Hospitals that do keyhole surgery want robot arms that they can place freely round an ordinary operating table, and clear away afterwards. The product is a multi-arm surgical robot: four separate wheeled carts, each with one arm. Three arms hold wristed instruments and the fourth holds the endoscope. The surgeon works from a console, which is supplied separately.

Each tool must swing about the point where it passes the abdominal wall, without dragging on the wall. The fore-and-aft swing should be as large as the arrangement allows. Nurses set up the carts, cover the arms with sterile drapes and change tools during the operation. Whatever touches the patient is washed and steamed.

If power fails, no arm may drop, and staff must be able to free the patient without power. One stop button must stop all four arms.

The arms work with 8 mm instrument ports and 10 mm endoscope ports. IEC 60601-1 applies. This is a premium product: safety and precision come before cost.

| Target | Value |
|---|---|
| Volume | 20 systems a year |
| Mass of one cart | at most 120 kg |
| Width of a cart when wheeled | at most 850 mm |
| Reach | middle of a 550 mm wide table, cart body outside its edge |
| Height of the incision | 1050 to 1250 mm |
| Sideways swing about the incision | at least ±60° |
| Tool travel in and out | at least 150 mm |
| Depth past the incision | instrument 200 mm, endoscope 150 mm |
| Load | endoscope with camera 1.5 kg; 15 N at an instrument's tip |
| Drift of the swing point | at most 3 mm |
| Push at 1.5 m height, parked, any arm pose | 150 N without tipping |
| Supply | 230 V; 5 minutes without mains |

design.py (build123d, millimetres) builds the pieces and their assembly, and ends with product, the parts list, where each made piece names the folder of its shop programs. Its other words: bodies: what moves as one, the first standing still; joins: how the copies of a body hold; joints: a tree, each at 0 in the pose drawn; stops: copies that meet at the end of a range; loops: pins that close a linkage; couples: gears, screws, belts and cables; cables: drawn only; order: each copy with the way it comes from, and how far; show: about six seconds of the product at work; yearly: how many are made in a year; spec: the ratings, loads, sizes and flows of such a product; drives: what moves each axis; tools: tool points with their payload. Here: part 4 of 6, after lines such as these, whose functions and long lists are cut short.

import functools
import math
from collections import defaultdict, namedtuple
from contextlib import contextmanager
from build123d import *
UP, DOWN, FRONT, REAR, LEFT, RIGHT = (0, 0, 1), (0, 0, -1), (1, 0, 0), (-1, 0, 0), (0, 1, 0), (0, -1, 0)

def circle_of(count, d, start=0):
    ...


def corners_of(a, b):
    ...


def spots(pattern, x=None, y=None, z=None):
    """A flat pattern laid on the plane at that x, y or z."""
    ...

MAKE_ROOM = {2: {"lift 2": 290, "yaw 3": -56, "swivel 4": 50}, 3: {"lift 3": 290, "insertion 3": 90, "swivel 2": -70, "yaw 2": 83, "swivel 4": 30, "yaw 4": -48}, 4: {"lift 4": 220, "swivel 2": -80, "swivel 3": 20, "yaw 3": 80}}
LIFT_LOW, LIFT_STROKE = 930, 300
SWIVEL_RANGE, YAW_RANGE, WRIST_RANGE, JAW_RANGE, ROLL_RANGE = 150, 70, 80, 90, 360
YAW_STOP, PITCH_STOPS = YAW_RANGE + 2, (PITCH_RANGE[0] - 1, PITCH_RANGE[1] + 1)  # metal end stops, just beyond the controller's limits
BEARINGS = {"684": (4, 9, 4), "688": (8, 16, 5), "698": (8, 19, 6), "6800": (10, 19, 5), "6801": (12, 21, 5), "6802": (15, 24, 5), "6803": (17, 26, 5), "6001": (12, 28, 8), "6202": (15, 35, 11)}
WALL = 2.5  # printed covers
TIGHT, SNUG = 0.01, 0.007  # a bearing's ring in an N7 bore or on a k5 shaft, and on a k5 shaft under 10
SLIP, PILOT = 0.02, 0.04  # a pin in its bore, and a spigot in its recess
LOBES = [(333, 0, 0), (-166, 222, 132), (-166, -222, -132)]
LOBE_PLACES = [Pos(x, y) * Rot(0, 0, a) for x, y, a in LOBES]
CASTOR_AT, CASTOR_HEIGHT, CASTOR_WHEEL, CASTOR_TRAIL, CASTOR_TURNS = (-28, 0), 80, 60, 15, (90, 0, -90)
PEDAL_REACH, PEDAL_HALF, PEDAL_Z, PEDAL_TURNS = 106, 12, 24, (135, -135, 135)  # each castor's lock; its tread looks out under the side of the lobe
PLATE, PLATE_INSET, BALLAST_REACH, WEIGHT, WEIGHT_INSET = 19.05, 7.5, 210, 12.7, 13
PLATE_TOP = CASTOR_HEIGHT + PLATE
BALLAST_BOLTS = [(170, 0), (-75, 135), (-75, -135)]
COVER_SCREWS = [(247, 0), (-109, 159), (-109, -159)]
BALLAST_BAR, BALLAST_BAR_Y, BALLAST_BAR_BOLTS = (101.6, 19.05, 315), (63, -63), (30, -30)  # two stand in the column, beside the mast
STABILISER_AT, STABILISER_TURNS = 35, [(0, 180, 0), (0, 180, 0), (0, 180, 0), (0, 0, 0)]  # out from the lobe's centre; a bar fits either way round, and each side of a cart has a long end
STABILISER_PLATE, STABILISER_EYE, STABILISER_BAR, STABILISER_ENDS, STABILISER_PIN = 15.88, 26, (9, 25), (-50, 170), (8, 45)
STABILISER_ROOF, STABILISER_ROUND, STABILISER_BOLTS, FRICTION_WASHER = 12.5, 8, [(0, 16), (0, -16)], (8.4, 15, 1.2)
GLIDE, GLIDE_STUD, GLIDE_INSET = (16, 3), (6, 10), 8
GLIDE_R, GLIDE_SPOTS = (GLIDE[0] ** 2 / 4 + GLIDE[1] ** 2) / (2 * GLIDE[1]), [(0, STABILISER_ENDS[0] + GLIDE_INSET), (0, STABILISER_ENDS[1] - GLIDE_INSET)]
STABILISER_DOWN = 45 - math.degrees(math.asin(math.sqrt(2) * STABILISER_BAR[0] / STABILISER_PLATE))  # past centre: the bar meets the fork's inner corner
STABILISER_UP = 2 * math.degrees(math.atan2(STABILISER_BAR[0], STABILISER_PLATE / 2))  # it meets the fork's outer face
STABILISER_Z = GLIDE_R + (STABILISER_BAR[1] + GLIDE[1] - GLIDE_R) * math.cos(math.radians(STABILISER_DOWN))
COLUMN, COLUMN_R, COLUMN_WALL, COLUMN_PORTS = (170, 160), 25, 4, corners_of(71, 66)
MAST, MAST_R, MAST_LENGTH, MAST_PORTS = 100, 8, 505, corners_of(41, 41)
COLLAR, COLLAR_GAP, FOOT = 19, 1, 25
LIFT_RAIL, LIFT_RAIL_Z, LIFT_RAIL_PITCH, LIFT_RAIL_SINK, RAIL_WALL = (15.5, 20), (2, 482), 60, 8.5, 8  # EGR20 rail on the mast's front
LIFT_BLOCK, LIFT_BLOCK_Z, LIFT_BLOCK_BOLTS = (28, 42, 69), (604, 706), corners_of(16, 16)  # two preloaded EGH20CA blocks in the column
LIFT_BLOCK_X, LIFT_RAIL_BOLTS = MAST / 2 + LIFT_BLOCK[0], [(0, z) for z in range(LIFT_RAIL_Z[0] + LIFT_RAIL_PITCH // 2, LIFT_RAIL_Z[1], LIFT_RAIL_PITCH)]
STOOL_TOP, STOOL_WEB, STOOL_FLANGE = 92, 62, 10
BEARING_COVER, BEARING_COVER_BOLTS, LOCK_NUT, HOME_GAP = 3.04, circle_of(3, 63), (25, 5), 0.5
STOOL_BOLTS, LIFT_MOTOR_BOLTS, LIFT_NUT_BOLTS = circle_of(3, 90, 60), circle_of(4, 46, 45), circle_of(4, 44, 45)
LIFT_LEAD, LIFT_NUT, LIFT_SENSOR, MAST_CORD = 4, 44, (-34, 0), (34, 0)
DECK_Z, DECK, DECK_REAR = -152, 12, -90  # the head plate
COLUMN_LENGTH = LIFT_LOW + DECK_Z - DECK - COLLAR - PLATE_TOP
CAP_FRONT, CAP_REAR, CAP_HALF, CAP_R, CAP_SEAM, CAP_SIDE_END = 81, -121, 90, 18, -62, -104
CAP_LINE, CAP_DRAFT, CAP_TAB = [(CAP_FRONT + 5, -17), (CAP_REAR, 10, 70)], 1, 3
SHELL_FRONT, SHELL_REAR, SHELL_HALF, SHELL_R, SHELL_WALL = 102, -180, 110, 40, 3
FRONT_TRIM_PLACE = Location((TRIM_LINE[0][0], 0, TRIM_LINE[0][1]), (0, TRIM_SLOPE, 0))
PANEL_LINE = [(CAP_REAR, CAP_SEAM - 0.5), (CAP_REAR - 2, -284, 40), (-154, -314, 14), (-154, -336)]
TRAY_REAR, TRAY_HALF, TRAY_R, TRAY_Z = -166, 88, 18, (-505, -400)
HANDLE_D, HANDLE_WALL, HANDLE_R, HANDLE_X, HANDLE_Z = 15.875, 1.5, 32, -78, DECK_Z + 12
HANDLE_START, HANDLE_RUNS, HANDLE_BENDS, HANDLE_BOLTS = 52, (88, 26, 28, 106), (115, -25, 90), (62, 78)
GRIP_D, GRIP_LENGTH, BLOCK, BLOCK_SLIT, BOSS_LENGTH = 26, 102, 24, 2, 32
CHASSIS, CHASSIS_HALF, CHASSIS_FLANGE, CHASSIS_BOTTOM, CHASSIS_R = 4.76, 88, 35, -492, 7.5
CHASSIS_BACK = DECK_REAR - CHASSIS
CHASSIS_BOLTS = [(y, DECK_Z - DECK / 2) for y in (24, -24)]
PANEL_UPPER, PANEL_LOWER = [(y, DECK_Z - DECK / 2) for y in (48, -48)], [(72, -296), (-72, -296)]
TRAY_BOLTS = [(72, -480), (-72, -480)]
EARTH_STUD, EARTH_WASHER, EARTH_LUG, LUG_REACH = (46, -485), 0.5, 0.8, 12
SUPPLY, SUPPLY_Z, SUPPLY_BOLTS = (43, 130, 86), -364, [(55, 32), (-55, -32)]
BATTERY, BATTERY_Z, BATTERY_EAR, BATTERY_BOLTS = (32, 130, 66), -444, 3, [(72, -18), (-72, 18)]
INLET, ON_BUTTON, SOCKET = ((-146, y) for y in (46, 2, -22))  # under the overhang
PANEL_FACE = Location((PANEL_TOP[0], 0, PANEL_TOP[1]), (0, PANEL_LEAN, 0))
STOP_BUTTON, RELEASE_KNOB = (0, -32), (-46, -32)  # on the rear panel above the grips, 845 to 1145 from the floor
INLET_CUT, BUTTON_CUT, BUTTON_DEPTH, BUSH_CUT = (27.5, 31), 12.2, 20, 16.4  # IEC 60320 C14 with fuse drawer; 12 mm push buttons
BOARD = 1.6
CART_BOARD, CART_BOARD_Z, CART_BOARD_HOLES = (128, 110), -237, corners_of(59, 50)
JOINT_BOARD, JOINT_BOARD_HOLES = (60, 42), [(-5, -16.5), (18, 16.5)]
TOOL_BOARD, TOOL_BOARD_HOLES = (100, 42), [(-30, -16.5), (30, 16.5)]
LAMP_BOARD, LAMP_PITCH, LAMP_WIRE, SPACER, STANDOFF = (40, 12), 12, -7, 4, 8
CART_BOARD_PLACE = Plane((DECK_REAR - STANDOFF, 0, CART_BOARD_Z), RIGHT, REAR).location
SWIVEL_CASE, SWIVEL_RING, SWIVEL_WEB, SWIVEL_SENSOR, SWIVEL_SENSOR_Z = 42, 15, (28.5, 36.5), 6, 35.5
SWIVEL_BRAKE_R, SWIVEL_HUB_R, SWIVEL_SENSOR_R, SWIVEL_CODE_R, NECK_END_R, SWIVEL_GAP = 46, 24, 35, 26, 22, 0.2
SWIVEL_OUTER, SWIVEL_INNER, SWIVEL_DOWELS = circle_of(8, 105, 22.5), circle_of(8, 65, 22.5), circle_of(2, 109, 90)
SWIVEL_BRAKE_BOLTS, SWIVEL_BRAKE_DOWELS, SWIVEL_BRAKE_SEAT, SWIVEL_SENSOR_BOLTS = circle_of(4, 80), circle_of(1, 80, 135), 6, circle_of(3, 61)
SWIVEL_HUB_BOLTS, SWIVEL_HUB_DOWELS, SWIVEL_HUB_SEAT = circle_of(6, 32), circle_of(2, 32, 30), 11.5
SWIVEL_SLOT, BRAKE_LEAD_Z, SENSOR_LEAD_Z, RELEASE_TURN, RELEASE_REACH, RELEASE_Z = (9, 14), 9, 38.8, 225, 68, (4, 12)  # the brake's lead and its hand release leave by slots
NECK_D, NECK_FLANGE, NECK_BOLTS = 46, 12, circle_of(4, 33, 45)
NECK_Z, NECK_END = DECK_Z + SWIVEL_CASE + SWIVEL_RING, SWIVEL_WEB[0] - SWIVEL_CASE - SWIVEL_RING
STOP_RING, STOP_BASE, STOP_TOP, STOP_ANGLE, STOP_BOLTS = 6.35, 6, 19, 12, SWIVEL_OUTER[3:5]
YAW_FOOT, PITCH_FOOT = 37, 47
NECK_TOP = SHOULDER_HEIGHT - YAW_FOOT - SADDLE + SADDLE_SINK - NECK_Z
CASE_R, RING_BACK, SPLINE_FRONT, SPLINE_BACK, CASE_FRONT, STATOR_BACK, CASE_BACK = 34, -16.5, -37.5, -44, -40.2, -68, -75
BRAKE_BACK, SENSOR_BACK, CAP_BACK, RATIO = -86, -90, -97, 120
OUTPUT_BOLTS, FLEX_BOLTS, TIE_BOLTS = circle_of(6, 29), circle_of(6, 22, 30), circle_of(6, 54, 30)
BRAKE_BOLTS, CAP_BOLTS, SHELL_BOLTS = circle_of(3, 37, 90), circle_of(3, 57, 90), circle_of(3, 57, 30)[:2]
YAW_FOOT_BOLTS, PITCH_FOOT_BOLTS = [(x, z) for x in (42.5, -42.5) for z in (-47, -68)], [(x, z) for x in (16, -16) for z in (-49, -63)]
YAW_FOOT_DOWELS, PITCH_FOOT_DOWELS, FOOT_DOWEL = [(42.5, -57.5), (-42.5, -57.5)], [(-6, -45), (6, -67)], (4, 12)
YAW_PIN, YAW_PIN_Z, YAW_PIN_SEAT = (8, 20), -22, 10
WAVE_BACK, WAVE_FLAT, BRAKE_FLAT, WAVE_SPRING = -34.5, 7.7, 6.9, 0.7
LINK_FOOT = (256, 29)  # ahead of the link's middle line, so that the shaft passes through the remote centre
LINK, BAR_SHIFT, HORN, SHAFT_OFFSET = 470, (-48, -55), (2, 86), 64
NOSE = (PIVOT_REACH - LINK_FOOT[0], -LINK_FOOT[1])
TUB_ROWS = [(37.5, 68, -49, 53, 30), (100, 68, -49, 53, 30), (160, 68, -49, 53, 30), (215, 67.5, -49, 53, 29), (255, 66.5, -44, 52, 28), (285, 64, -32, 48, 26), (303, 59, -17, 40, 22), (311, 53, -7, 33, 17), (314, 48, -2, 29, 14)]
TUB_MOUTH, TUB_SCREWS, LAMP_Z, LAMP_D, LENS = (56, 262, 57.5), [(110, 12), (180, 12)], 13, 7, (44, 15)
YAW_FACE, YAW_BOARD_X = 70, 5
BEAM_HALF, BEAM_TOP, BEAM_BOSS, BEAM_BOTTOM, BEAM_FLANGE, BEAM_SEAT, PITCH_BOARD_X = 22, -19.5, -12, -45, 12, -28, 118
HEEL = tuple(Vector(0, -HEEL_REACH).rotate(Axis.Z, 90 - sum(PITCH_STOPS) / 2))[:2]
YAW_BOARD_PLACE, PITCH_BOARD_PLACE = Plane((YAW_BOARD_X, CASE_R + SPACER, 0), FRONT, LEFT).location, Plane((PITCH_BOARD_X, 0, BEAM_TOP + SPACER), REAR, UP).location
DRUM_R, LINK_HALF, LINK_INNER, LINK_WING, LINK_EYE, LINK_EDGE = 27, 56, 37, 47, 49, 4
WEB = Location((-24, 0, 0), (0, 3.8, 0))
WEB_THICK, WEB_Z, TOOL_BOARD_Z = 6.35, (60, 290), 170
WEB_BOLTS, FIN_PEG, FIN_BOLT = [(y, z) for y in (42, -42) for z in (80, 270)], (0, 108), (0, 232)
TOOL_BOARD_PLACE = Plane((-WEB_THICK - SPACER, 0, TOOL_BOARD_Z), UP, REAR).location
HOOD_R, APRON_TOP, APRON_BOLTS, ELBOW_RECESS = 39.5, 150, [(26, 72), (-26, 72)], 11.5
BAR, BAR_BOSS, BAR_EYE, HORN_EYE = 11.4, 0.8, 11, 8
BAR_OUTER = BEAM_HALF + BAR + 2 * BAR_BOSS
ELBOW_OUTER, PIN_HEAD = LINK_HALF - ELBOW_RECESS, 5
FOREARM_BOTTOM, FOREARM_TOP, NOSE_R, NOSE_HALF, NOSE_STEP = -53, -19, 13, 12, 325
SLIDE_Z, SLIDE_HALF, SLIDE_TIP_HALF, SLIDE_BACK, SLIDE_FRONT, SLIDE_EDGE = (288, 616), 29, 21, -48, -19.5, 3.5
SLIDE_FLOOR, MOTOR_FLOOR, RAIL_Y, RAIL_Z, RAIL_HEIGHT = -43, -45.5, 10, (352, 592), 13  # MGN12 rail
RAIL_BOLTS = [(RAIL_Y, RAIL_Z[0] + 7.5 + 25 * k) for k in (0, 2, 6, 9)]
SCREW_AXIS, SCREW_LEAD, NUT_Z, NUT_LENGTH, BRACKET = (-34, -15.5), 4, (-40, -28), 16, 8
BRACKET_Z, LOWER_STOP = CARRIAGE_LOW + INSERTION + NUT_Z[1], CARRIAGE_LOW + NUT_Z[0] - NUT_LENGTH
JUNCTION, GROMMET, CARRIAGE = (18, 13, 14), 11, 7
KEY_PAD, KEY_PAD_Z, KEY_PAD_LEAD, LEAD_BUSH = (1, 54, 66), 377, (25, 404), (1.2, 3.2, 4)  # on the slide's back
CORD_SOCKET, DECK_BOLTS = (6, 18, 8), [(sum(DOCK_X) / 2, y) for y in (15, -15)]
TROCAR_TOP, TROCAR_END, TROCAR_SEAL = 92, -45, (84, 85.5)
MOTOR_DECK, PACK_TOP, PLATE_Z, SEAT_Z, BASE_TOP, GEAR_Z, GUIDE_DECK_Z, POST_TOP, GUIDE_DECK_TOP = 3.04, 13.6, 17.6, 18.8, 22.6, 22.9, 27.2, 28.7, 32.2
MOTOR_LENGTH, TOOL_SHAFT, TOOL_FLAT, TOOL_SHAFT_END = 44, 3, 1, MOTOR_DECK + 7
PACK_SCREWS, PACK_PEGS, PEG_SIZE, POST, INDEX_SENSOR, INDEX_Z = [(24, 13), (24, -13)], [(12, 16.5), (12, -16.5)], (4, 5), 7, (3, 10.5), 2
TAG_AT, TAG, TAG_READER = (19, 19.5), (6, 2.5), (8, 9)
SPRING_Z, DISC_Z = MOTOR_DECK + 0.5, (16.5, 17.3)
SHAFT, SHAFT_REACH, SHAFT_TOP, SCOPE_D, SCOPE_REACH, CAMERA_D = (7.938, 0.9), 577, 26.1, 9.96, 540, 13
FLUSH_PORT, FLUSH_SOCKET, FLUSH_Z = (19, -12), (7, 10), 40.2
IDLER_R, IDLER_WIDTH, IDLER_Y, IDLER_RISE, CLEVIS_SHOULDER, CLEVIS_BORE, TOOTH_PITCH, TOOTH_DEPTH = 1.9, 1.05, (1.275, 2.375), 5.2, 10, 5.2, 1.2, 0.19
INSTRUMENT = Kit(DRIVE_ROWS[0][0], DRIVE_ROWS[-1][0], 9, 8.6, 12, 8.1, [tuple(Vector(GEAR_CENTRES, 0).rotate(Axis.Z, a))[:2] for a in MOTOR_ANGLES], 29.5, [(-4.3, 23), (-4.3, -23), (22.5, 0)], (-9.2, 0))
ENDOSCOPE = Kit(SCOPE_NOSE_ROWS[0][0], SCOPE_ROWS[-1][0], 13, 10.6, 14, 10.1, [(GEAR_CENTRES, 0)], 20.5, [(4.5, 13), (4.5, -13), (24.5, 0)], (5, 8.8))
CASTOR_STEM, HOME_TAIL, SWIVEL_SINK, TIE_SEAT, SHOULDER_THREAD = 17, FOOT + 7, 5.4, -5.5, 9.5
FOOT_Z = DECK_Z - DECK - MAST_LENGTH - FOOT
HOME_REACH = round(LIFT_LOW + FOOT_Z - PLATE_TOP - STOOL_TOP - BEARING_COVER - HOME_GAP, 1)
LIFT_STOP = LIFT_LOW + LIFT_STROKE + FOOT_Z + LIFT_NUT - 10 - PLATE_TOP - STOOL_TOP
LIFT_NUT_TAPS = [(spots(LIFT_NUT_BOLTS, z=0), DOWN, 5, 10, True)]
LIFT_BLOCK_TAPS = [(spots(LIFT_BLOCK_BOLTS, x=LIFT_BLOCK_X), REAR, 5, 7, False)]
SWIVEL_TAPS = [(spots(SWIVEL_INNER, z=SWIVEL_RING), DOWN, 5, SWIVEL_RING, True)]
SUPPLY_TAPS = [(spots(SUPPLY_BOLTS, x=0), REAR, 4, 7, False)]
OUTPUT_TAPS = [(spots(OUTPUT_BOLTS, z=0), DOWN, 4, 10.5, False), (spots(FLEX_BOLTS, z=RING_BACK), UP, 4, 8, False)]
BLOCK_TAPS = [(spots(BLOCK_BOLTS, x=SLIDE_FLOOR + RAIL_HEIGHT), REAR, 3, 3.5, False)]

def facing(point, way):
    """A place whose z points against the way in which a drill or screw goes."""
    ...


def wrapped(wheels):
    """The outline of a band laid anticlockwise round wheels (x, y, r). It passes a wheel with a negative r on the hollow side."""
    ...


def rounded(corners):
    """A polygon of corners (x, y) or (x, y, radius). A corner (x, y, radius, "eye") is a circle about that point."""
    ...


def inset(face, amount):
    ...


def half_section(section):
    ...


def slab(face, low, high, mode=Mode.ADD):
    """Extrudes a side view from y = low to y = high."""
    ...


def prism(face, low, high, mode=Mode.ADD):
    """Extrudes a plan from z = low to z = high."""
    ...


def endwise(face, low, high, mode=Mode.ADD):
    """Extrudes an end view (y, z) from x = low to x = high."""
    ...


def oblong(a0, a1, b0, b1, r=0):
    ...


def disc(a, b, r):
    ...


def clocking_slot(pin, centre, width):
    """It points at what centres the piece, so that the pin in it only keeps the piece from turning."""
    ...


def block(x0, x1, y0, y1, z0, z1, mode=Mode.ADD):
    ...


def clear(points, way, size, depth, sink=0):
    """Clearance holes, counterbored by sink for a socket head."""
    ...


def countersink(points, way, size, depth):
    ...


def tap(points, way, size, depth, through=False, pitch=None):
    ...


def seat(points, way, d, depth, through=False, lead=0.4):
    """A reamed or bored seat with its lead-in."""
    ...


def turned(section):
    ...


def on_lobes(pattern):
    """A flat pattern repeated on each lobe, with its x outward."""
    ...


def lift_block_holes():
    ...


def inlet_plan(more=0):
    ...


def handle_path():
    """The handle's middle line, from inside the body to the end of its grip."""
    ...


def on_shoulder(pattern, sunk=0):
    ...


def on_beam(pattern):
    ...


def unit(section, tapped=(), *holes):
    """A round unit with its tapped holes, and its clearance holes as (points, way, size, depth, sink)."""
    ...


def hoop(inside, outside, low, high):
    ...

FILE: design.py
def make_lead_screw():
    """Tr20x4, with a journal, a thread for the lock nut and a socket for the motor's flatted shaft below, and a stop collar on top."""
    foot = STOOL_WEB - STOOL_TOP
    with BuildPart() as part:
        revolve(half_section([(0, foot + 4), (7.5 + TIGHT / 2, foot + 4, 0.5), (7.5 + TIGHT / 2, 0), (10, 0), (10, LIFT_STOP), (14, LIFT_STOP), (14, LIFT_STOP + 8, 1), (0, LIFT_STOP + 8)]), Axis.Z)
        prism(disc(0, 0, 4.01).cut(oblong(3.01, 5, -4, 4)).face(), foot, foot + 21, Mode.SUBTRACT)
    return part.part


def make_lead_nut():
    return unit([(10.05, -10), (27.5, -10, 0.5), (27.5, 0), (15, 0), (15, LIFT_NUT - 10, 0.5), (10.05, LIFT_NUT - 10)], LIFT_NUT_TAPS)


def make_lock_nut():  # KM2
    d, height = LOCK_NUT
    with BuildPart() as part:
        revolve(half_section([(7.5, -height), (d / 2, -height, 0.5), (d / 2, -1), (10.5, 0), (7.5, 0)]), Axis.Z)
        for x, y in circle_of(4, d):
            block(x - 2, x + 2, y - 2, y + 2, -height, 0, Mode.SUBTRACT)
    return part.part


def lift_rail_plan(more=0):
    high, wide = LIFT_RAIL
    half = [(0, wide / 2), (4, wide / 2), (6.5, wide / 2 - 2.5), (9.5, wide / 2 - 2.5), (12, wide / 2), (high, wide / 2)]
    return inset(rounded([*((MAST / 2 + x, -y) for x, y in half), *((MAST / 2 + x, y) for x, y in half[::-1])]), -more)


def make_lift_rail():  # EGR20
    with BuildPart() as part:
        prism(lift_rail_plan(), *LIFT_RAIL_Z)
        clear(spots(LIFT_RAIL_BOLTS, x=MAST / 2 + LIFT_RAIL[0]), REAR, 5, LIFT_RAIL[0], sink=LIFT_RAIL_SINK)
    return part.part


def make_lift_rail_block():  # EGH20CA
    _, wide, length = LIFT_BLOCK
    with BuildPart() as part:
        block(MAST / 2 + 6, LIFT_BLOCK_X, -wide / 2, wide / 2, -length / 2, length / 2)
        prism(lift_rail_plan(0.02), -length / 2, length / 2, Mode.SUBTRACT)
        tap(*LIFT_BLOCK_TAPS[0])
    return part.part


def make_home_sensor():
    return turned([(0, -HOME_REACH), (4, -HOME_REACH, 0.5), (4, HOME_TAIL, 0.5), (0, HOME_TAIL)])


def dowelled(section, bolts, sink, dowels):
    """A part of the swivel brake, screwed up against its top face. Its rim or its first dowel centres it, and its last dowel lies in a slot."""
    low, top, d, deep = section[0][1], SWIVEL_WEB[0], FOOT_DOWEL[0] + SLIP, FOOT_DOWEL[1] / 2 + 1
    revolve(half_section(section), Axis.Z)
    clear(spots(bolts, z=low), UP, 5, top - low, sink=sink - low)
    if dowels[:-1]:
        seat(spots(dowels[:-1], z=top), DOWN, d, deep, lead=0.3)
    prism(clocking_slot(dowels[-1], (0, 0), d), top - deep, top, Mode.SUBTRACT)
    extrude(Plane.XY.offset(top) * clocking_slot(dowels[-1], (0, 0), d + 0.6), amount=0.3, dir=DOWN, taper=45, mode=Mode.SUBTRACT)


def make_swivel_brake():
    inside, top = SWIVEL_HUB_R + SWIVEL_GAP, SWIVEL_WEB[0]
    with BuildPart() as part:
        dowelled([(inside, 0.5), (SWIVEL_BRAKE_R, 0.5), (SWIVEL_BRAKE_R, top, 0.5), (inside, top)], SWIVEL_BRAKE_BOLTS, SWIVEL_BRAKE_SEAT, SWIVEL_BRAKE_DOWELS)
        prism(Rot(0, 0, RELEASE_TURN) * oblong(SWIVEL_BRAKE_R - 2, RELEASE_REACH + 4, -4, 4), *RELEASE_Z)  # the hand release, which a Bowden cable lifts
    return part.part


def make_swivel_brake_hub():
    with BuildPart() as part:
        dowelled([(10, 3, 1), (SWIVEL_HUB_R, 3), (SWIVEL_HUB_R, SWIVEL_WEB[0] - 0.5), (NECK_END_R, SWIVEL_WEB[0] - 0.5), (NECK_END_R, SWIVEL_WEB[0]), (10, SWIVEL_WEB[0])], SWIVEL_HUB_BOLTS, SWIVEL_HUB_SEAT, SWIVEL_HUB_DOWELS)
    return part.part


def make_swivel_encoder():
    inside = SWIVEL_CODE_R + SWIVEL_GAP
    with BuildPart() as part:
        revolve(half_section([(inside, 0), (SWIVEL_SENSOR_R, 0, 0.3), (SWIVEL_SENSOR_R, SWIVEL_SENSOR), (inside, SWIVEL_SENSOR)]), Axis.Z)
        countersink(spots(SWIVEL_SENSOR_BOLTS, z=SWIVEL_SENSOR), DOWN, 3, SWIVEL_SENSOR)
    return part.part


def make_swivel_encoder_ring():  # passes through the bearing's bore with the neck
    return turned(hoop(NECK_END_R + 0.03, SWIVEL_CODE_R, 0.5, SWIVEL_SENSOR - 0.5))


def make_swivel_outer_ring():  # RU85
    with BuildPart() as part:
        revolve(half_section(hoop(43.05, 60, 0, SWIVEL_RING)), Axis.Z)
        clear(spots(SWIVEL_OUTER, z=SWIVEL_RING), DOWN, 5, SWIVEL_RING, sink=SWIVEL_SINK)
    return part.part


def make_swivel_inner_ring():
    return unit(hoop(27.5, 43, 0, SWIVEL_RING), SWIVEL_TAPS)


def case_of(size):
    endwise(oblong(-size[1] / 2, size[1] / 2, -size[2] / 2, size[2] / 2, 3), -size[0], 0)


def make_power_supply():
    with BuildPart() as part:
        case_of(SUPPLY)
        tap(*SUPPLY_TAPS[0])
    return part.part


def make_battery():
    with BuildPart() as part:
        case_of(BATTERY)
        for y, z in BATTERY_BOLTS:
            endwise(wrapped([(y, z, 6), (0.8 * y, z, 8)]), -BATTERY_EAR, 0)
        clear(spots(BATTERY_BOLTS, x=-BATTERY_EAR), FRONT, 4, BATTERY_EAR)
    return part.part


def make_mains_inlet():  # IEC 60320 C14, snap-in
    with BuildPart() as part:
        prism(inlet_plan(1.5), -2, 0)
        prism(inlet_plan(-0.1), 0, 24)
        for hand in (1, -1):
            root, tip = (hand * (INLET_CUT[1] / 2 + out) for out in (-0.5, 0.4))
            endwise(rounded([(root, WALL), (tip, WALL), (root, WALL + 6)]), -4, 4)
        prism(rounded([(-4, -12, 1), (7, -12), (12, -7), (12, 7), (7, 12), (-4, 12, 1)]), -2, 14, Mode.SUBTRACT)
        block(-12, -6, -12, 12, -2, -1.5, Mode.SUBTRACT)  # fuse drawer
    return part.part


def make_earth_lug():
    with BuildPart() as part:
        endwise(wrapped([(0, 0, 4), (-LUG_REACH, 0, 2)]), -EARTH_LUG, 0)
        slab(disc(-1.8, 0, 1.8), -LUG_REACH - 2, -LUG_REACH + 4)
        endwise(disc(0, 0, 2.15), -EARTH_LUG, 0, Mode.SUBTRACT)
    return part.part


def make_link_socket():  # M12 A-coded, in an M16 bush
    return turned([(0, 2), (6, 2), (6, -8), (7.5, -8), (7.5, -3), (10, -3), (10, 0), (8, 0), (8, 16), (0, 16)])


def make_loop_plug():
    """Stands in for the console's cable and closes the stop loop, so that a cart on its own can be stowed and set by its key pad."""
    return turned([(0, -26), (7.5, -26, 2), (7.5, -8), (6, -8), (6, 0, 0.5), (0, 0)])


def make_release_knob():
    return turned([(0, -13), (9, -13, 1.5), (9, -9, 0.5), (4, -8), (4, -3), (10, -3, 0.5), (10, 0), (8, 0), (8, 13), (3.5, 13), (3.5, BUTTON_DEPTH), (0, BUTTON_DEPTH)])


def make_key_pad():
    thick, wide, high = KEY_PAD
    with BuildPart() as part:
        endwise(oblong(-wide / 2, wide / 2, -high / 2, high / 2, 4), -thick, 0)
        for y, z in corners_of(wide / 4 - 1, high / 4 - 1):
            endwise(oblong(y - 9, y + 9, z - 12, z + 12, 4), -thick - 0.5, -thick)
    return part.part


def make_stop_button():
    return turned([(0, -20), (9, -20), (15, -17), (15, -12), (7, -11), (7, -4), (10, -4), (10, 0), (8, 0), (8, 16), (7, 16), (7, 30), (0, 30)])


def make_push_button():  # snap-in
    r = BUTTON_CUT / 2
    return turned([(0, -3), (4.5, -3, 0.5), (4.5, -1.5), (7.5, -1.5, 0.7), (7.5, 0), (r - 0.1, 0), (r - 0.1, WALL), (r + 0.5, WALL), (r - 0.3, WALL + 5), (r - 0.3, BUTTON_DEPTH), (0, BUTTON_DEPTH)])


def make_grip():
    with BuildPart() as part:
        revolve(half_section(hoop(0, GRIP_D / 2, 0, GRIP_LENGTH)), Axis.Z)
        fillet(part.edges().filter_by(GeomType.CIRCLE), 4)
        prism(disc(0, 0, 7.7), 0, GRIP_LENGTH - 4, Mode.SUBTRACT)  # stretched 3% on the tube
    return part.part


def make_output_outer_ring():
    return unit(hoop(19.05, 31, RING_BACK, -2), (), (spots(TIE_BOLTS, z=-2), DOWN, 3, -2 - RING_BACK, -2 - TIE_SEAT))


def make_output_inner_ring():
    return unit(hoop(6, 19, RING_BACK, 0), OUTPUT_TAPS)


def make_circular_spline():
    return unit(hoop(22.05, 30, SPLINE_BACK, SPLINE_FRONT), (), (spots(TIE_BOLTS, z=SPLINE_FRONT), DOWN, 3, SPLINE_FRONT - SPLINE_BACK))


def make_flexspline():
    cup = [(6, -19), (21.55, -19), (21.55, SPLINE_BACK + 0.3), (22, SPLINE_BACK + 0.3), (22, -18.5), (15, -18.5), (15, RING_BACK), (6, RING_BACK)]
    return unit(cup, (), (spots(FLEX_BOLTS, z=RING_BACK), DOWN, 4, 19 + RING_BACK))


def flatted_hub(inside, flat, outside, low, high):
    with BuildPart() as part:
        prism(disc(0, 0, outside), low, high)
        prism(disc(0, 0, inside).cut(oblong(flat + SLIP, 12, -9, 9)).face(), low, high, Mode.SUBTRACT)
    return part.part


def make_wave_generator():
    return flatted_hub(8.5, WAVE_FLAT, 21.5, SPLINE_BACK + 0.5, WAVE_BACK)


def make_stator():
    return turned([(14.3, STATOR_BACK + 2), (20, STATOR_BACK + 2), (20, STATOR_BACK), (24, STATOR_BACK), (24, -46), (14.3, -46)])


def make_magnet_rotor():
    return turned(hoop(8.5, 14, STATOR_BACK + 2, -48))


def make_joint_brake():
    return unit(hoop(12, 22, BRAKE_BACK, CASE_BACK), (), (spots(BRAKE_BOLTS, z=CASE_BACK), DOWN, 3, CASE_BACK - BRAKE_BACK))


def make_brake_disc():
    return flatted_hub(7.53, BRAKE_FLAT, 11.9, BRAKE_BACK + 1, CASE_BACK - 1)


def make_encoder_head():
    return unit(hoop(12, 22, SENSOR_BACK, BRAKE_BACK), (), (spots(BRAKE_BOLTS, z=BRAKE_BACK), DOWN, 3, BRAKE_BACK - SENSOR_BACK))


def make_motor_code_ring():
    return turned(hoop(7.53, 11.8, SENSOR_BACK + 0.5, BRAKE_BACK - 0.5))


def make_output_code_ring():
    return turned(hoop(4.79, 11.8, SENSOR_BACK - 3, SENSOR_BACK - 0.5))


def make_rail():  # MGN12
    with BuildPart() as part:
        block(SLIDE_FLOOR, SLIDE_FLOOR + 8, RAIL_Y - 6, RAIL_Y + 6, *RAIL_Z)
        for hand in (1, -1):
            prism(disc(SLIDE_FLOOR + 5.5, RAIL_Y + 6.2 * hand, 1.2), *RAIL_Z, Mode.SUBTRACT)
        clear([(SLIDE_FLOOR + 8, RAIL_Y, RAIL_BOLTS[0][1] + 25 * k) for k in range(10)], REAR, 3, 8, sink=4.5)
    return part.part


def make_rail_block():  # MGN12C
    with BuildPart() as part:
        block(SLIDE_FLOOR + 3, SLIDE_FLOOR + RAIL_HEIGHT, RAIL_Y - 13.5, RAIL_Y + 13.5, -17.3, 17.3)
        block(SLIDE_FLOOR, SLIDE_FLOOR + 8.05, RAIL_Y - 6.05, RAIL_Y + 6.05, -18, 18, Mode.SUBTRACT)
        for hand in (1, -1):
            prism(disc(SLIDE_FLOOR + 5.5, RAIL_Y + 6.2 * hand, 1.15), -17.3, 17.3)
        tap(*BLOCK_TAPS[0])
    return part.part


def make_spindle_motor():
    return turned([(4.1, -BRACKET), (6, -BRACKET, 0.4), (6, 0), (11, 0), (11, 58, 0.5), (0, 58), (0, 10), (4.1, 10)])


def make_ball_screw():
    return turned([(0, LOWER_STOP + 1), (4, LOWER_STOP + 1, 0.5), (4, BRACKET_Z + BRACKET + 9.9), (0, BRACKET_Z + BRACKET + 9.9)])


def make_ball_nut():
    return turned([(4.05, -NUT_LENGTH), (8, -NUT_LENGTH, 2), (8, 0), (6, 0), (6, 10, 0.4), (4.05, 10)])


def make_cord_socket():
    deep, wide, high = CORD_SOCKET
    with BuildPart() as part:
        block(0, deep, -wide / 2, wide / 2, 0, high)
    return part.part


def make_index_sensor():
    return turned(hoop(0, INDEX_SENSOR[0] / 2, 0, INDEX_SENSOR[1]))


def make_grommet():
    r, wall = GROMMET / 2, SLIDE_FLOOR - SLIDE_BACK
    return turned([(r - 1.2, -wall), (r + 0.2, -wall, 0.5), (r + 0.2, 0), (r + 2, 0), (r + 2, 1.5, 0.6), (r - 1.2, 1.5, 0.8)])


def make_flush_socket():  # a Luer cone to ISO 80369-7
    d, length = FLUSH_SOCKET
    return turned([(0, -length), (d / 2, -length, 0.5), (d / 2, 0), (2.15, 0), (1.87, 0.7 - length), (0, 0.7 - length)])


def make_tool_tag():
    """Holds the tool's type, its count of uses, and the angles from its couplings to wrist and jaws as they were measured after stringing."""
    return turned(hoop(0, TAG[0] / 2, -TAG[1], 0))


def make_tag_reader():
    return turned(hoop(0, TAG_READER[0] / 2, 0, TAG_READER[1]))


def make_gas_seal():
    """Is poured round the strung and waxed tendons, and keeps gas and blood from rising up the shaft."""
    return turned(hoop(0, CLEVIS_BORE / 2 - 0.02, CLEVIS_SHOULDER, CLEVIS_SHOULDER + 4))


def make_junction_block():
    with BuildPart() as part:
        block(0, JUNCTION[0], -JUNCTION[1] / 2, JUNCTION[1] / 2, -JUNCTION[2] / 2, JUNCTION[2] / 2)
    return part.part


def make_trocar(kit=INSTRUMENT):
    """Cannula, valve head with its funnel, and the gas stopcock. It sits in the patient and is not fixed to the arm: only the shaft passes through it."""
    r, top, (low, high) = kit.bore / 2, TROCAR_TOP, TROCAR_SEAL
    with BuildPart() as part:
        revolve(half_section([(r, TROCAR_END), (r + 0.4, TROCAR_END), (r + 1.2, TROCAR_END + 4), (r + 1.2, 52), (9, 60), (9, 66), (11, 67), (11, 76), (9.5, 77), (9.5, 81), (11, 82), (11, top, 0.5),
                              (10, top), (r + 0.5, high + 1), (r + 0.5, high), (8, high), (8, low), (r + 0.5, low), (r, low - 3)]), Axis.Z)
        slab(disc(0, 71.5, 2.6), 10, 27)
        endwise(disc(19, 71.5, 3.6), -4.5, 6)
        block(6, 8, 11, 27, 70, 73)
    return part.part


def make_trocar_seal(shaft=SHAFT[0]):
    return turned(hoop(shaft / 2 - 0.3, 8, *TROCAR_SEAL))


def make_tool_motor():
    return turned([(0, -MOTOR_LENGTH), (6.5, -MOTOR_LENGTH, 0.4), (6.5, 0), (4, 0), (4, MOTOR_DECK, 0.3), (1.55, MOTOR_DECK), (1.55, -5), (0, -5)])


def make_tool_motor_shaft():
    with BuildPart() as part:
        revolve(half_section([(0, -4.9), (TOOL_SHAFT / 2 - 0.005, -4.9), (TOOL_SHAFT / 2 - 0.005, TOOL_SHAFT_END, 0.2), (0, TOOL_SHAFT_END)]), Axis.Z)
        block(TOOL_FLAT, 2, -2, 2, SPRING_Z, TOOL_SHAFT_END, Mode.SUBTRACT)
    return part.part


def make_laparoscope():
    """The lead from the vision tower plugs into its top and brings its power, so a stop leaves video and light on."""
    seat_z, top = GUIDE_DECK_TOP + 0.05, ENDOSCOPE.top + 4.5
    return turned([(0, -SCOPE_REACH), (SCOPE_D / 2, -SCOPE_REACH, 0.8), (SCOPE_D / 2, seat_z), (CAMERA_D / 2, seat_z), (CAMERA_D / 2, top, 0.5), (4.5, top), (4.5, top - 8), (0, top - 8)])


# ---------------------------------------------------------------- putting a cart together

PLACES, BODIES, STEPS = defaultdict(list), defaultdict(list, floor=[]), [[]]
JOINS, JOINTS, LOOPS, COUPLES, STOPS, DRIVES, TOOLS, CABLES = ([] for _ in range(8))
SCREWS = {"Cap": "ISO4762", "Countersunk": "ISO10642", "Button": "ISO7380", "Set": "ISO4026"}

class Frame:
    """A place on one of the bodies."""

    def __init__(self, body, place):
        self.body, self.place = body, place

    def __mul__(self, place):
        return Frame(self.body, self.place * place)

    def on(self, body):
        return Frame(body, self.place)

    def at(self, point, way=DOWN):
        return self * (Pos(point) if way == DOWN else facing(point, way))

    def point(self, x=0, y=0, z=0):
        return [round(v, 4) for v in (self.place * Pos(x, y, z)).position]

    def way(self, way):
        return [round(v, 7) for v in (self.place * Pos(Vector(way).normalized())).position - self.place.position]

    def copy(self, piece):
        PLACES[piece].append(self.place)
        BODIES[self.body].append(f"{piece}-{len(PLACES[piece])}")
        return BODIES[self.body][-1]

    def bring(self, copies, way=None, travel=0, **more):
        """A step of the order: from that way, or along a list of moves from the place outward."""
        moves = {"path": [[v * Vector(move).length for v in self.way(move)] for move in way]} if isinstance(way, list) else {"from": self.way(way), "travel": travel} if way else {}
        STEPS[-1].append({"put": list(copies), **moves, **more})
        return copies

    def put(self, piece, way=None, travel=0, **joins):
        """One copy in a step of its own, joined as in glue=other."""
        [copy] = self.bring([self.copy(piece)], way, travel)
        JOINS.extend([copy, other, kind] for kind, other in joins.items())
        return copy

    def several(self, piece, points, way, travel, aside=None, **joins):
        """Copies that go in side by side along way, or against it if travel is negative; aside is a move further out."""
        out = tuple(Vector(way) * -travel)
        copies = self.bring([self.at(p, way).copy(piece) for p in points], [out, aside] if aside else out, abs(travel))
        JOINS.extend([copy, other, kind] for kind, other in joins.items() for copy in copies)
        return copies

    def screws(self, kind, size, length, points, way, reach=1, aside=None):
        return self.several(f"{kind} screw M{size}x{length}", points, way, length + reach, aside)

    def pair(self, fixed, moving, other, way=None, travel=0):
        """The two parts of a unit; the second lies at the frame other."""
        return self.bring([self.copy(fixed), other.copy(moving)], way, travel)

    def bearing(self, name, inner_body, way, travel, **joins):
        outer, inner = self.pair(f"Bearing {name} outer ring", f"Bearing {name} inner ring", self.on(inner_body), way, travel)
        JOINS.extend([outer, other, kind] for kind, other in joins.items())
        return inner

    @contextmanager
    def group(self, name, way=None, travel=0, **more):
        """What is put inside this is built aside, and then brought in as one."""
        STEPS.append([])
        yield
        steps, name = STEPS.pop(), f"{name} {len(JOINS)}"
        STEPS[-1].append({"group": name, "steps": steps})
        self.bring(["@" + name], way, travel, **more)

    def joint(self, body, axis, kind="hinge", ends=None, now=0, **more):
        """The joint here on which that body moves; it takes the body's name."""
        JOINTS.append({"name": body, "type": kind, "on": self.body, "moves": body, "at": self.point(), "axis": self.way(axis), **({"range": [end - now for end in ends]} if ends else {}), **more})


def join(kind, first, *others):
    JOINS.extend([first, other, kind] for other in others)


def drive(joint, by, rated, peak, speed, brake=False):
    DRIVES.append({"joint": joint, "by": list(by), "rated": rated, "peak": peak, "speed": speed, **({"brake": True} if brake else {})})


def geared(follower, joint, ratio, between, **how):
    COUPLES.append({"follows": follower, "drive": joint, "ratio": ratio, "between": list(between), **how})


def board(name, at, holes):
    at.several("Board spacer", spots(holes, z=-SPACER), DOWN, 5)
    at.put(name, UP, 8)
    at.screws("Button", 3, 10, spots(holes, z=BOARD), DOWN)


def build_stabiliser(body, lobe, turn):
    pin, length = lobe.at((STABILISER_AT, 0, STABILISER_Z)), STABILISER_PIN[1]
    bar = pin.on(body) * Rot(0, -STABILISER_DOWN, 0) * Rot(0, 0, turn)
    with pin.group("stabiliser", DOWN, 20):
        foot = bar.put("Stabiliser")
        bar.several("Glide", spots(GLIDE_SPOTS, z=-STABILISER_BAR[1]), UP, GLIDE_STUD[1] + 1)
        fork = pin.put("Stabiliser fork", UP, 25)
        washers = pin.bring([pin.at((0, hand * STABILISER_EYE / 2, 0), (0, -hand, 0)).copy("Friction washer") for hand in (1, -1)], FRONT, 20)
        pin.several("Stabiliser pin", [(0, -length / 2, 0)], RIGHT, length + 1, press=fork)
    pin.screws("Countersunk", 6, 35, spots(STABILISER_BOLTS, z=PLATE_TOP - STABILISER_Z), DOWN)
    pin.joint(body, RIGHT, ends=(STABILISER_DOWN, STABILISER_UP), now=STABILISER_DOWN, holds_by=[washers[0], foot])
    STOPS.extend({"joint": body, "at": at - STABILISER_DOWN, "between": [foot, fork]} for at in (STABILISER_DOWN, STABILISER_UP))


def build_base(n, pose, base, head):
    plate, stool = base.at((0, 0, PLATE_TOP)), base.at((0, 0, PLATE_TOP + STOOL_TOP))
    spindle, foot, motor = stool.on(f"lift screw {n}"), head.at((0, 0, FOOT_Z)), plate.at((0, 0, STOOL_WEB))
    base.at((0, 0, CASTOR_HEIGHT)).put("Base plate")
    for letter, lobe, turn in zip("abc", LOBE_PLACES, STABILISER_TURNS[n - 1]):
        build_stabiliser(f"stabiliser {n}{letter}", base * lobe, turn)
    plate.put("Base weight", UP, 20)
    for y in BALLAST_BAR_Y:
        plate.at((0, y, 0)).put("Ballast bar", UP, 20)
        plate.screws("Countersunk", 8, 35, [(x, y, -PLATE) for x in BALLAST_BAR_BOLTS], UP)
    for k in (2, 3):
        plate.at((0, 0, -k * PLATE)).put("Ballast", DOWN, 60)
    plate.screws("Cap", 10, 70, spots(BALLAST_BOLTS, z=-3 * PLATE), UP)
    with base.group("lift", UP, 700):
        seat_, bearing = plate.put("Lift stool"), stool.at((0, 0, -BEARINGS["6202"][2]))
        gearmotor = motor.pair("Lift motor", "Lift motor shaft", motor.on(spindle.body), DOWN, 100)
        stool.screws("Cap", 4, 40, spots(LIFT_MOTOR_BOLTS, z=0), DOWN)
        with spindle.group("lead screw", UP, 35):
            screw, nut = spindle.pair("Lead screw", "Lead nut", foot)
            stool.put("Bearing cover", DOWN, 35)
            join("press", screw, bearing.bearing("6202", spindle.body, DOWN, 30, press=seat_))
            bearing.on(spindle.body).put("Lock nut", DOWN, 20)
        stool.screws("Cap", 4, 12, spots(BEARING_COVER_BOLTS, z=BEARING_COVER), DOWN)
        foot.put("Mast foot", UP, 400)
        foot.screws("Cap", 5, 35, spots(LIFT_NUT_BOLTS, z=FOOT), DOWN)
        foot.at((*LIFT_SENSOR, 0)).put("Home sensor", UP, 75)
        foot.at((*LIFT_SENSOR, FOOT)).put("Sensor nut", UP, 10)
        mast = foot.at((0, 0, FOOT))
        mast.put("Mast", UP, 400)
        foot.screws("Cap", 6, 40, spots(MAST_PORTS, z=0), UP)
        mast.put("Lift rail", FRONT, 20)
        mast.screws("Cap", 5, 16, spots(LIFT_RAIL_BOLTS, x=MAST / 2 + LIFT_RAIL[0] - LIFT_RAIL_SINK), REAR, 10)
        for z in LIFT_BLOCK_Z:
            base.at((0, 0, z)).put("Lift rail block", UP, 300)
    plate.screws("Cap", 6, 30, spots(STOOL_BOLTS, z=-PLATE), UP, 40)
    plate.put("Column", UP, 900)
    plate.screws("Cap", 8, 35, spots(COLUMN_PORTS, z=-PLATE), UP)
    plate.screws("Countersunk", 5, 12, lift_block_holes(), REAR)
    collar = plate.at((0, 0, COLUMN_LENGTH)).put("Collar", UP, 150)
    plate.screws("Cap", 8, 25, spots(COLUMN_PORTS, z=COLUMN_LENGTH + COLLAR - 9), DOWN)
    for letter, (x, y), (*_, lobe), turn, swung in zip("abc", on_lobes([CASTOR_AT]), LOBES, PEDAL_TURNS, CASTOR_TURNS):
        at = base.at((x, y, CASTOR_HEIGHT))
        stem, fork = at * Rot(0, 0, lobe + turn), at.on(f"castor {n}{letter}") * Rot(0, 0, swung)
        stem.joint(fork.body, UP, holds_by=stem.pair("Castor stem", "Castor fork", fork, DOWN, 60))
    with base.group("base cover", UP, 900):
        plate.several("Cover block", spots(COVER_SCREWS, z=0), DOWN, -20, glue=base.put("Base cover"))
    plate.several("Tapping screw 4.2x28", spots(COVER_SCREWS, z=-PLATE), UP, 30)
    deck = head.put("Head plate", UP, 20)
    head.screws("Cap", 6, 20, spots(MAST_PORTS, z=DECK_Z - 6.5), DOWN)

    base.joint(head.body, UP, "slide", (LIFT_LOW, LIFT_LOW + LIFT_STROKE), pose.height)
    stool.joint(spindle.body, UP)
    geared(spindle.body, head.body, -360 / LIFT_LEAD, (screw, nut), unit=True)
    STOPS.extend({"joint": head.body, "at": at - pose.height, "between": pair} for at, pair in ((LIFT_LOW, [deck, collar]), (LIFT_LOW + LIFT_STROKE, [nut, screw])))
    drive(head.body, gearmotor, 1500, 2200, 20)
    return deck


def build_swivel(n, pose, head, swivel, plate):
    deck, turning = head.at((0, 0, DECK_Z)), swivel.at((0, 0, DECK_Z))
    sensor, ring_, neck = deck.at((0, 0, SWIVEL_SENSOR_Z)), deck.at((0, 0, SWIVEL_CASE)), swivel.at((0, 0, NECK_Z))
    half = FOOT_DOWEL[1] / 2
    deck.several("Foot dowel", spots(SWIVEL_DOWELS, z=-half), DOWN, 10, press=plate)
    with deck.group("swivel", UP, 20):
        deck.several("Foot dowel", spots(SWIVEL_BRAKE_DOWELS, z=SWIVEL_WEB[0] + half), UP, 40, press=deck.put("Swivel housing"))
        code = sensor.pair("Swivel encoder", "Swivel encoder ring", sensor.on(swivel.body), UP, 15)[1]
        sensor.screws("Countersunk", 3, 12, spots(SWIVEL_SENSOR_BOLTS, z=SWIVEL_SENSOR), DOWN)
        ring_.pair("Swivel outer ring", "Swivel inner ring", turning.at((0, 0, SWIVEL_CASE)), UP, 10)
        turning.several("Foot dowel", spots(SWIVEL_HUB_DOWELS, z=SWIVEL_WEB[0] + half), UP, 40, press=neck.put("Neck", UP, 35, glue=code))
        brake = deck.pair("Swivel brake", "Swivel brake hub", turning, DOWN, 35)
        deck.screws("Cap", 5, 30, spots(SWIVEL_BRAKE_BOLTS, z=SWIVEL_BRAKE_SEAT), UP, 8)
        turning.screws("Cap", 5, 30, spots(SWIVEL_HUB_BOLTS, z=SWIVEL_HUB_SEAT), UP, 12)
    bolts = spots(SWIVEL_OUTER, z=SWIVEL_RING - SWIVEL_SINK)
    ring_.screws("Cap", 5, 60, bolts[:3] + bolts[5:], DOWN)
    stop = ring_.at((0, 0, SWIVEL_RING)).put("Stop block", UP, 10)
    ring_.screws("Cap", 5, 70, spots(STOP_BOLTS, z=SWIVEL_RING + STOP_BASE), DOWN)
    finger = neck.at((0, 0, NECK_FLANGE)).put("Stop ring", UP, NECK_TOP)
    neck.screws("Cap", 5, 30, spots(SWIVEL_INNER, z=NECK_FLANGE + STOP_RING), DOWN)
    head.joint(swivel.body, UP, ends=(-SWIVEL_RANGE, SWIVEL_RANGE), now=pose.swivel, holds_by=brake, after=MAKE_ROOM.get(n, {}))
    STOPS.extend({"joint": swivel.body, "at": at - pose.swivel, "between": [finger, stop]} for at in (SWIVEL_RANGE, -SWIVEL_RANGE))


def build_body(head):
    back, handle = head.at((CHASSIS_BACK, 0, 0)), head.at((HANDLE_X, 0, HANDLE_Z))
    hands = (handle, handle * Rot(180, 0, 0))
    for hand in hands:
        hand.put("Handle block", LEFT, 60)
    with head.group("shell", UP, 620):
        shell = head.put("Body shell")
        head.put("Seam plate", FRONT, 20, glue=shell)
        join("glue", shell, *head.bring([(head * FRONT_TRIM_PLACE).copy("Front trim")], UP, 30))
        for name in ("Rear trim", "Side trim left", "Side trim right"):
            head.put(name, UP, 300, glue=shell)
        for hand in hands:
            hand.at((0, SHELL_HALF, 0), RIGHT).put("Handle boss", UP, 6, glue=shell)
    end = handle_path() @ 1
    for hand in hands:
        with hand.group("handle", LEFT, 120):
            hand.at((end.X, end.Y + GRIP_LENGTH - 4, 0), LEFT).put("Grip", UP, GRIP_LENGTH, press=hand.put("Handle"))
    handle.screws("Cap", 6, 35, [(0, hand * y, BLOCK / 2) for y in HANDLE_BOLTS for hand in (1, -1)], DOWN)
    with head.group("chassis", [(0, 0, -300), (-200, 0, 0)]):  # drops out below, with all covers on but panel and tray
        face = head * CART_BOARD_PLACE
        face.several("Standoff", spots(CART_BOARD_HOLES, z=-STANDOFF), DOWN, -12, press=head.put("Chassis"))
        face.put("Cart board", UP, 8)
        face.screws("Button", 3, 8, spots(CART_BOARD_HOLES, z=BOARD), DOWN)
        back.at((0, 0, SUPPLY_Z)).put("Power supply", REAR, 10)
        back.at((0, 0, SUPPLY_Z)).screws("Button", 4, 10, spots(SUPPLY_BOLTS, x=CHASSIS), REAR)
        back.several("Lock washer", spots([EARTH_STUD], x=0), FRONT, 5)
        back.at((-EARTH_WASHER, *EARTH_STUD)).put("Earth lug", REAR, 5)
        back.screws("Button", 4, 6, spots([EARTH_STUD], x=-EARTH_WASHER - EARTH_LUG), FRONT)
    back.screws("Cap", 5, 12, spots(CHASSIS_BOLTS, x=0), FRONT)
    back.at((0, 0, BATTERY_Z)).put("Battery", [(-12, 0, 0), (0, 0, -90)])
    back.at((0, 0, BATTERY_Z)).screws("Cap", 4, 8, spots(BATTERY_BOLTS, x=-BATTERY_EAR), FRONT)
    with head.group("cap", UP, 160):
        cap = head.put("Cap")
        for turn in (0, 180):
            (back.at((-CAP_TAB / 2, 0, 0)) * Rot(0, 0, turn)).put("Cap tab", DOWN, 60, glue=cap)
    swing = {"at": head.point(CAP_SIDE_END, 0, PANEL_LINE[-1][1]), "axis": head.way(RIGHT), "angle": 12}
    with head.group("rear panel", [(0, 0, 40), (-38, 0, 280)], turn=swing):
        face = head * PANEL_FACE
        head.put("Rear panel")
        for name, spot in (("Stop button", STOP_BUTTON), ("Release knob", RELEASE_KNOB)):
            face.at((0, *spot), REAR).put(name, DOWN, 32)
            face.at((WALL, *spot), REAR).put("Panel nut", UP, 32)
    back.screws("Cap", 4, 16, spots(PANEL_UPPER, x=-CAP_TAB - 3), FRONT)
    with head.group("tray", DOWN, 190):
        tray = head.put("Socket tray")
        head.at((*INLET, TRAY_Z[0])).put("Mains inlet", DOWN, 26, snap=tray)
        head.several("Push button", spots([ON_BUTTON], z=TRAY_Z[0]), DOWN, -BUTTON_DEPTH - 2, snap=tray)
        head.at((*SOCKET, TRAY_Z[0])).put("Link socket", DOWN, 32)
        head.at((*SOCKET, TRAY_Z[0] + WALL)).put("Panel nut", UP, 32)
        head.at((*SOCKET, TRAY_Z[0])).put("Loop plug", DOWN, 10)
    back.screws("Cap", 4, 8, spots(PANEL_LOWER + TRAY_BOLTS, x=-3), FRONT)


def build_cartridge(case_name, gear_case_name, fixed, output, speed, cap_turn=0):
    """Frameless motor, strain wave gear, crossed roller bearing, brake and two encoders round a cable tube."""
    rotor = fixed.on(output.body.replace(" ", " rotor "))
    case = fixed.put(case_name)
    seat_ = fixed.at((0, 0, STATOR_BACK - BEARINGS["6802"][2]))
    seat_.put("Wave spring", UP, 40)
    rear = seat_.bearing("6802", rotor.body, UP, 40, glue=case)
    stator = fixed.put("Stator", UP, 30, glue=case)
    with rotor.group("rotor", UP, 55):
        shaft = rotor.put("Rotor shaft")
        generator = rotor.put("Wave generator", DOWN, 60, glue=shaft)
        magnets = rotor.put("Magnet rotor", DOWN, 45, glue=shaft)
        front = rotor.at((0, 0, -32)).bearing("6801", output.body, UP, 8, press=shaft)
    join("press", shaft, rear)
    fixed.put("Circular spline", UP, 20)
    gear_case = fixed.put(gear_case_name, UP, 20)
    with output.group("output", UP, 85):
        fixed.pair("Output outer ring", "Output inner ring", output)
        flexspline = output.put("Flexspline", DOWN, 5)
        clamp = output.put("Flexspline clamp", DOWN, 35)
        output.screws("Cap", 4, 12, spots(FLEX_BOLTS, z=-22), UP)
        way = output.put("Cable tube", DOWN, 25, glue=clamp)
    join("glue", clamp, front)  # slides home by hand, with retaining compound, so no press force passes through the rotor's bearings
    fixed.screws("Cap", 3, 45, spots(TIE_BOLTS, z=TIE_SEAT), DOWN)
    join("glue", shaft, fixed.pair("Joint brake", "Brake disc", rotor, DOWN, 22)[1])
    rings = fixed.bring([fixed.copy("Encoder head"), rotor.copy("Motor code ring"), output.copy("Output code ring")], DOWN, 10)
    join("glue", shaft, rings[1])
    join("glue", way, rings[2])
    fixed.screws("Cap", 3, 20, spots(BRAKE_BOLTS, z=SENSOR_BACK), UP)
    cap = (fixed * Rot(0, 0, cap_turn)).put("Rear cap", DOWN, 22)
    fixed.screws("Cap", 3, 25, spots(CAP_BOLTS, z=CAP_BACK + 4), UP)
    fixed.joint(rotor.body, UP)
    geared(rotor.body, output.body, -RATIO, (generator, flexspline), unit=True)
    drive(output.body, (stator, magnets), 35, 70, speed, brake=True)
    return gear_case, cap


def build_shoulder(pose, shoulder, yaw, link):
    along, across = Plane((YAW_FACE, 0, 0), LEFT, FRONT).location, Plane((0, -LINK_EYE, 0), FRONT, RIGHT).location
    foot = yaw.at((LINK_FOOT[0], 0, LINK_FOOT[1]))
    shoulder.joint(yaw.body, FRONT, ends=(-YAW_STOP, YAW_STOP), now=pose.yaw)
    foot.joint(link.body, RIGHT, ends=PITCH_STOPS, now=pose.pitch)
    plate = shoulder.put("Shoulder plate", UP, 10)
    shoulder.screws("Countersunk", 5, 16, spots(NECK_BOLTS, z=-YAW_FOOT), DOWN)
    shoulder.several("Foot dowel", on_shoulder(YAW_FOOT_DOWELS, FOOT_DOWEL[1] / 2), DOWN, 10, press=plate)
    with shoulder.group("yaw drive", UP, 20):
        gear_case, _ = build_cartridge("Yaw case", "Gear case", shoulder * along, yaw * along, 100)
        pins = [(shoulder * along).at((hand * (CASE_R - YAW_PIN_SEAT), 0, YAW_PIN_Z), (-hand, 0, 0)).put("Yaw stop pin", UP, 10, press=gear_case) for hand in (1, -1)]
    (shoulder * along).screws("Cap", 5, 16, spots(YAW_FOOT_BOLTS, y=10 - YAW_FOOT), RIGHT)
    board("Joint board", shoulder * YAW_BOARD_PLACE, JOINT_BOARD_HOLES)
    shell = shoulder.put("Shoulder shell", REAR, 100)
    shoulder.screws("Cap", 4, 10, spots(SHELL_BOLTS, x=YAW_FACE + CAP_BACK - 3), FRONT)
    shoulder.put("Shoulder window", REAR, 5, glue=shell)  # on tape, and peeled off to reach the screws
    beam = yaw.put("Yaw beam", FRONT, 35)
    STOPS.extend({"joint": yaw.body, "at": at - pose.yaw, "between": [beam, pin]} for at, pin in zip((YAW_STOP, -YAW_STOP), pins))
    yaw.screws("Cap", 4, 20, spots(OUTPUT_BOLTS, x=YAW_FACE + BEAM_FLANGE), REAR)
    yaw.several("Foot dowel", spots(on_beam(PITCH_FOOT_DOWELS), z=LINK_FOOT[1] - PITCH_FOOT - FOOT_DOWEL[1] / 2), DOWN, 10, press=beam)
    with yaw.group("pitch drive", UP, 30):
        _, cap = build_cartridge("Pitch case", "Pitch gear case", foot * across, link * across, 60, 120)
    yaw.screws("Cap", 5, 20, spots(on_beam(PITCH_FOOT_BOLTS), z=BEAM_SEAT), UP)
    board("Joint board", yaw * PITCH_BOARD_PLACE, JOINT_BOARD_HOLES)
    return beam, cap


def bearings_across(at, half, name, sleeve, inner_body, holder):
    for hand in (1, -1):
        at.at((0, hand * half, 0), (0, hand, 0)).bearing(name, inner_body, DOWN, 10, press=holder)
        if hand > 0:
            at.on(inner_body).at((0, 0, 0), LEFT).put(sleeve, UP, 2 * half)


def pivot_pin(at, pin, nut, seat_y):
    at.at((0, 0, 0), RIGHT).put(pin, DOWN, 2 * seat_y + 10)
    at.at((0, seat_y, 0), RIGHT).put(nut, UP, 10)


def build_linkage(pose, yaw, link, bars, forearm, beam, cap):
    web, elbow = link * WEB, link.at((0, 0, LINK))
    bearings_across(bars.on(yaw.body), BEAM_HALF, "6800", "Bar sleeve", bars.body, beam)
    with link.group("driven side", RIGHT, 45):
        sides = [link.put("Link side right")]
        pin = link.at((HEEL[0], -LINK_HALF, HEEL[1]), RIGHT).put("Pitch stop pin", UP, 22, press=sides[0])
    STOPS.extend({"joint": link.body, "at": at - pose.pitch, "between": [pin, beam]} for at in PITCH_STOPS)
    link.screws("Countersunk", 4, 16, spots(OUTPUT_BOLTS, y=-LINK_HALF), LEFT)
    with link.group("link side", LEFT, 25):
        sides.append(link.put("Link side left"))
        join("glue", cap, link.at((0, LINK_EYE, 0), RIGHT).bearing("6803", yaw.body, DOWN, 20, press=sides[1]))  # its inner ring slides onto the cap, with a retaining compound of medium strength
    web.put("Link web", [(-45, 0, 0), (0, 0, 450)])
    web.screws("Cap", 4, 14, spots(WEB_BOLTS, x=-WEB_THICK), FRONT, 60)
    board("Tool board", web * TOOL_BOARD_PLACE, TOOL_BOARD_HOLES)
    with link.group("fin cover", [(-15, 0, 0), (0, 0, 450)]):
        web.several("Insert", spots([FIN_BOLT], x=-WEB_THICK), REAR, 8, press=link.put("Fin cover"))  # inserts are melted in
    web.screws("Countersunk", 3, 12, spots([FIN_BOLT], x=0), REAR)
    link.put("Link apron", (1, 0, 0.6), 90)
    web.several("Tapping screw 2.9x16", spots(APRON_BOLTS, x=-WEB_THICK), FRONT, 70, aside=(0, 250, 0))
    rods = []
    for hand in (1, -1):
        with bars.group("rear bar", UP, 380):
            rods.append(bars.at((0, hand * (BAR_OUTER + BEAM_HALF) / 2, 0)).put("Rear bar"))
            bars.at((HORN[0], hand * (BAR_OUTER - BAR_BOSS), LINK + HORN[1]), (0, hand, 0)).put("Pivot bush", DOWN, 12, press=rods[-1])
    pivot_pin(bars, "Bar pin", "Nut M8", BAR_OUTER)
    with forearm.group("forearm", UP, 200):
        frame = forearm.put("Forearm")
        bearings_across(forearm, BEAM_HALF, "6001", "Elbow sleeve", link.body, frame)
        bearings_across(forearm.at((BAR_SHIFT[0], 0, BAR_SHIFT[1])), BEAM_HALF, "6800", "Bar sleeve", bars.body, frame)
        bearings_across(forearm.at((NOSE[0], 0, NOSE[1])), NOSE_HALF, "698", "Nose sleeve", forearm.body.replace("forearm", "slide"), frame)
    elbow.bring([elbow.at((0, hand * BEAM_HALF, 0), (0, -hand, 0)).copy("Elbow spacer") for hand in (1, -1)], FRONT, 70)
    pivot_pin(elbow, "Elbow pin", "Nut M10", ELBOW_OUTER)
    pivot_pin(bars.at((0, 0, LINK)), "Bar pin", "Nut M8", BAR_OUTER)
    for hand, rod, cheek in zip((1, -1), rods, sides[::-1]):  # the caps sit on tape, and are prised off to reach the pins
        elbow.at((0, hand * (LINK_HALF - 1.5), 0), (0, -hand, 0)).put("Elbow cap", UP, 5, glue=cheek)
        (bars * Plane((0, hand * (BEAM_HALF + 0.5), LINK), FRONT, (0, hand, 0)).location).put("Drum cap", UP, 25, glue=rod)
    half = yaw.put("Tub shell left", LEFT, 70)
    yaw.put("Tub shell right", RIGHT, 70)
    yaw.screws("Countersunk", 4, 10, [(x, hand * y, TUB_ROWS[0][2]) for x, y in TUB_SCREWS for hand in (1, -1)], UP)
    with yaw.group("lamp", FRONT, 14):
        lens = yaw.put("Lamp lens")
        (yaw * Plane((TUB_ROWS[-1][0] - 8 - BOARD, 0, LAMP_Z), LEFT, FRONT).location).put("Lamp board", DOWN, 5, glue=lens)
    join("glue", lens, half)
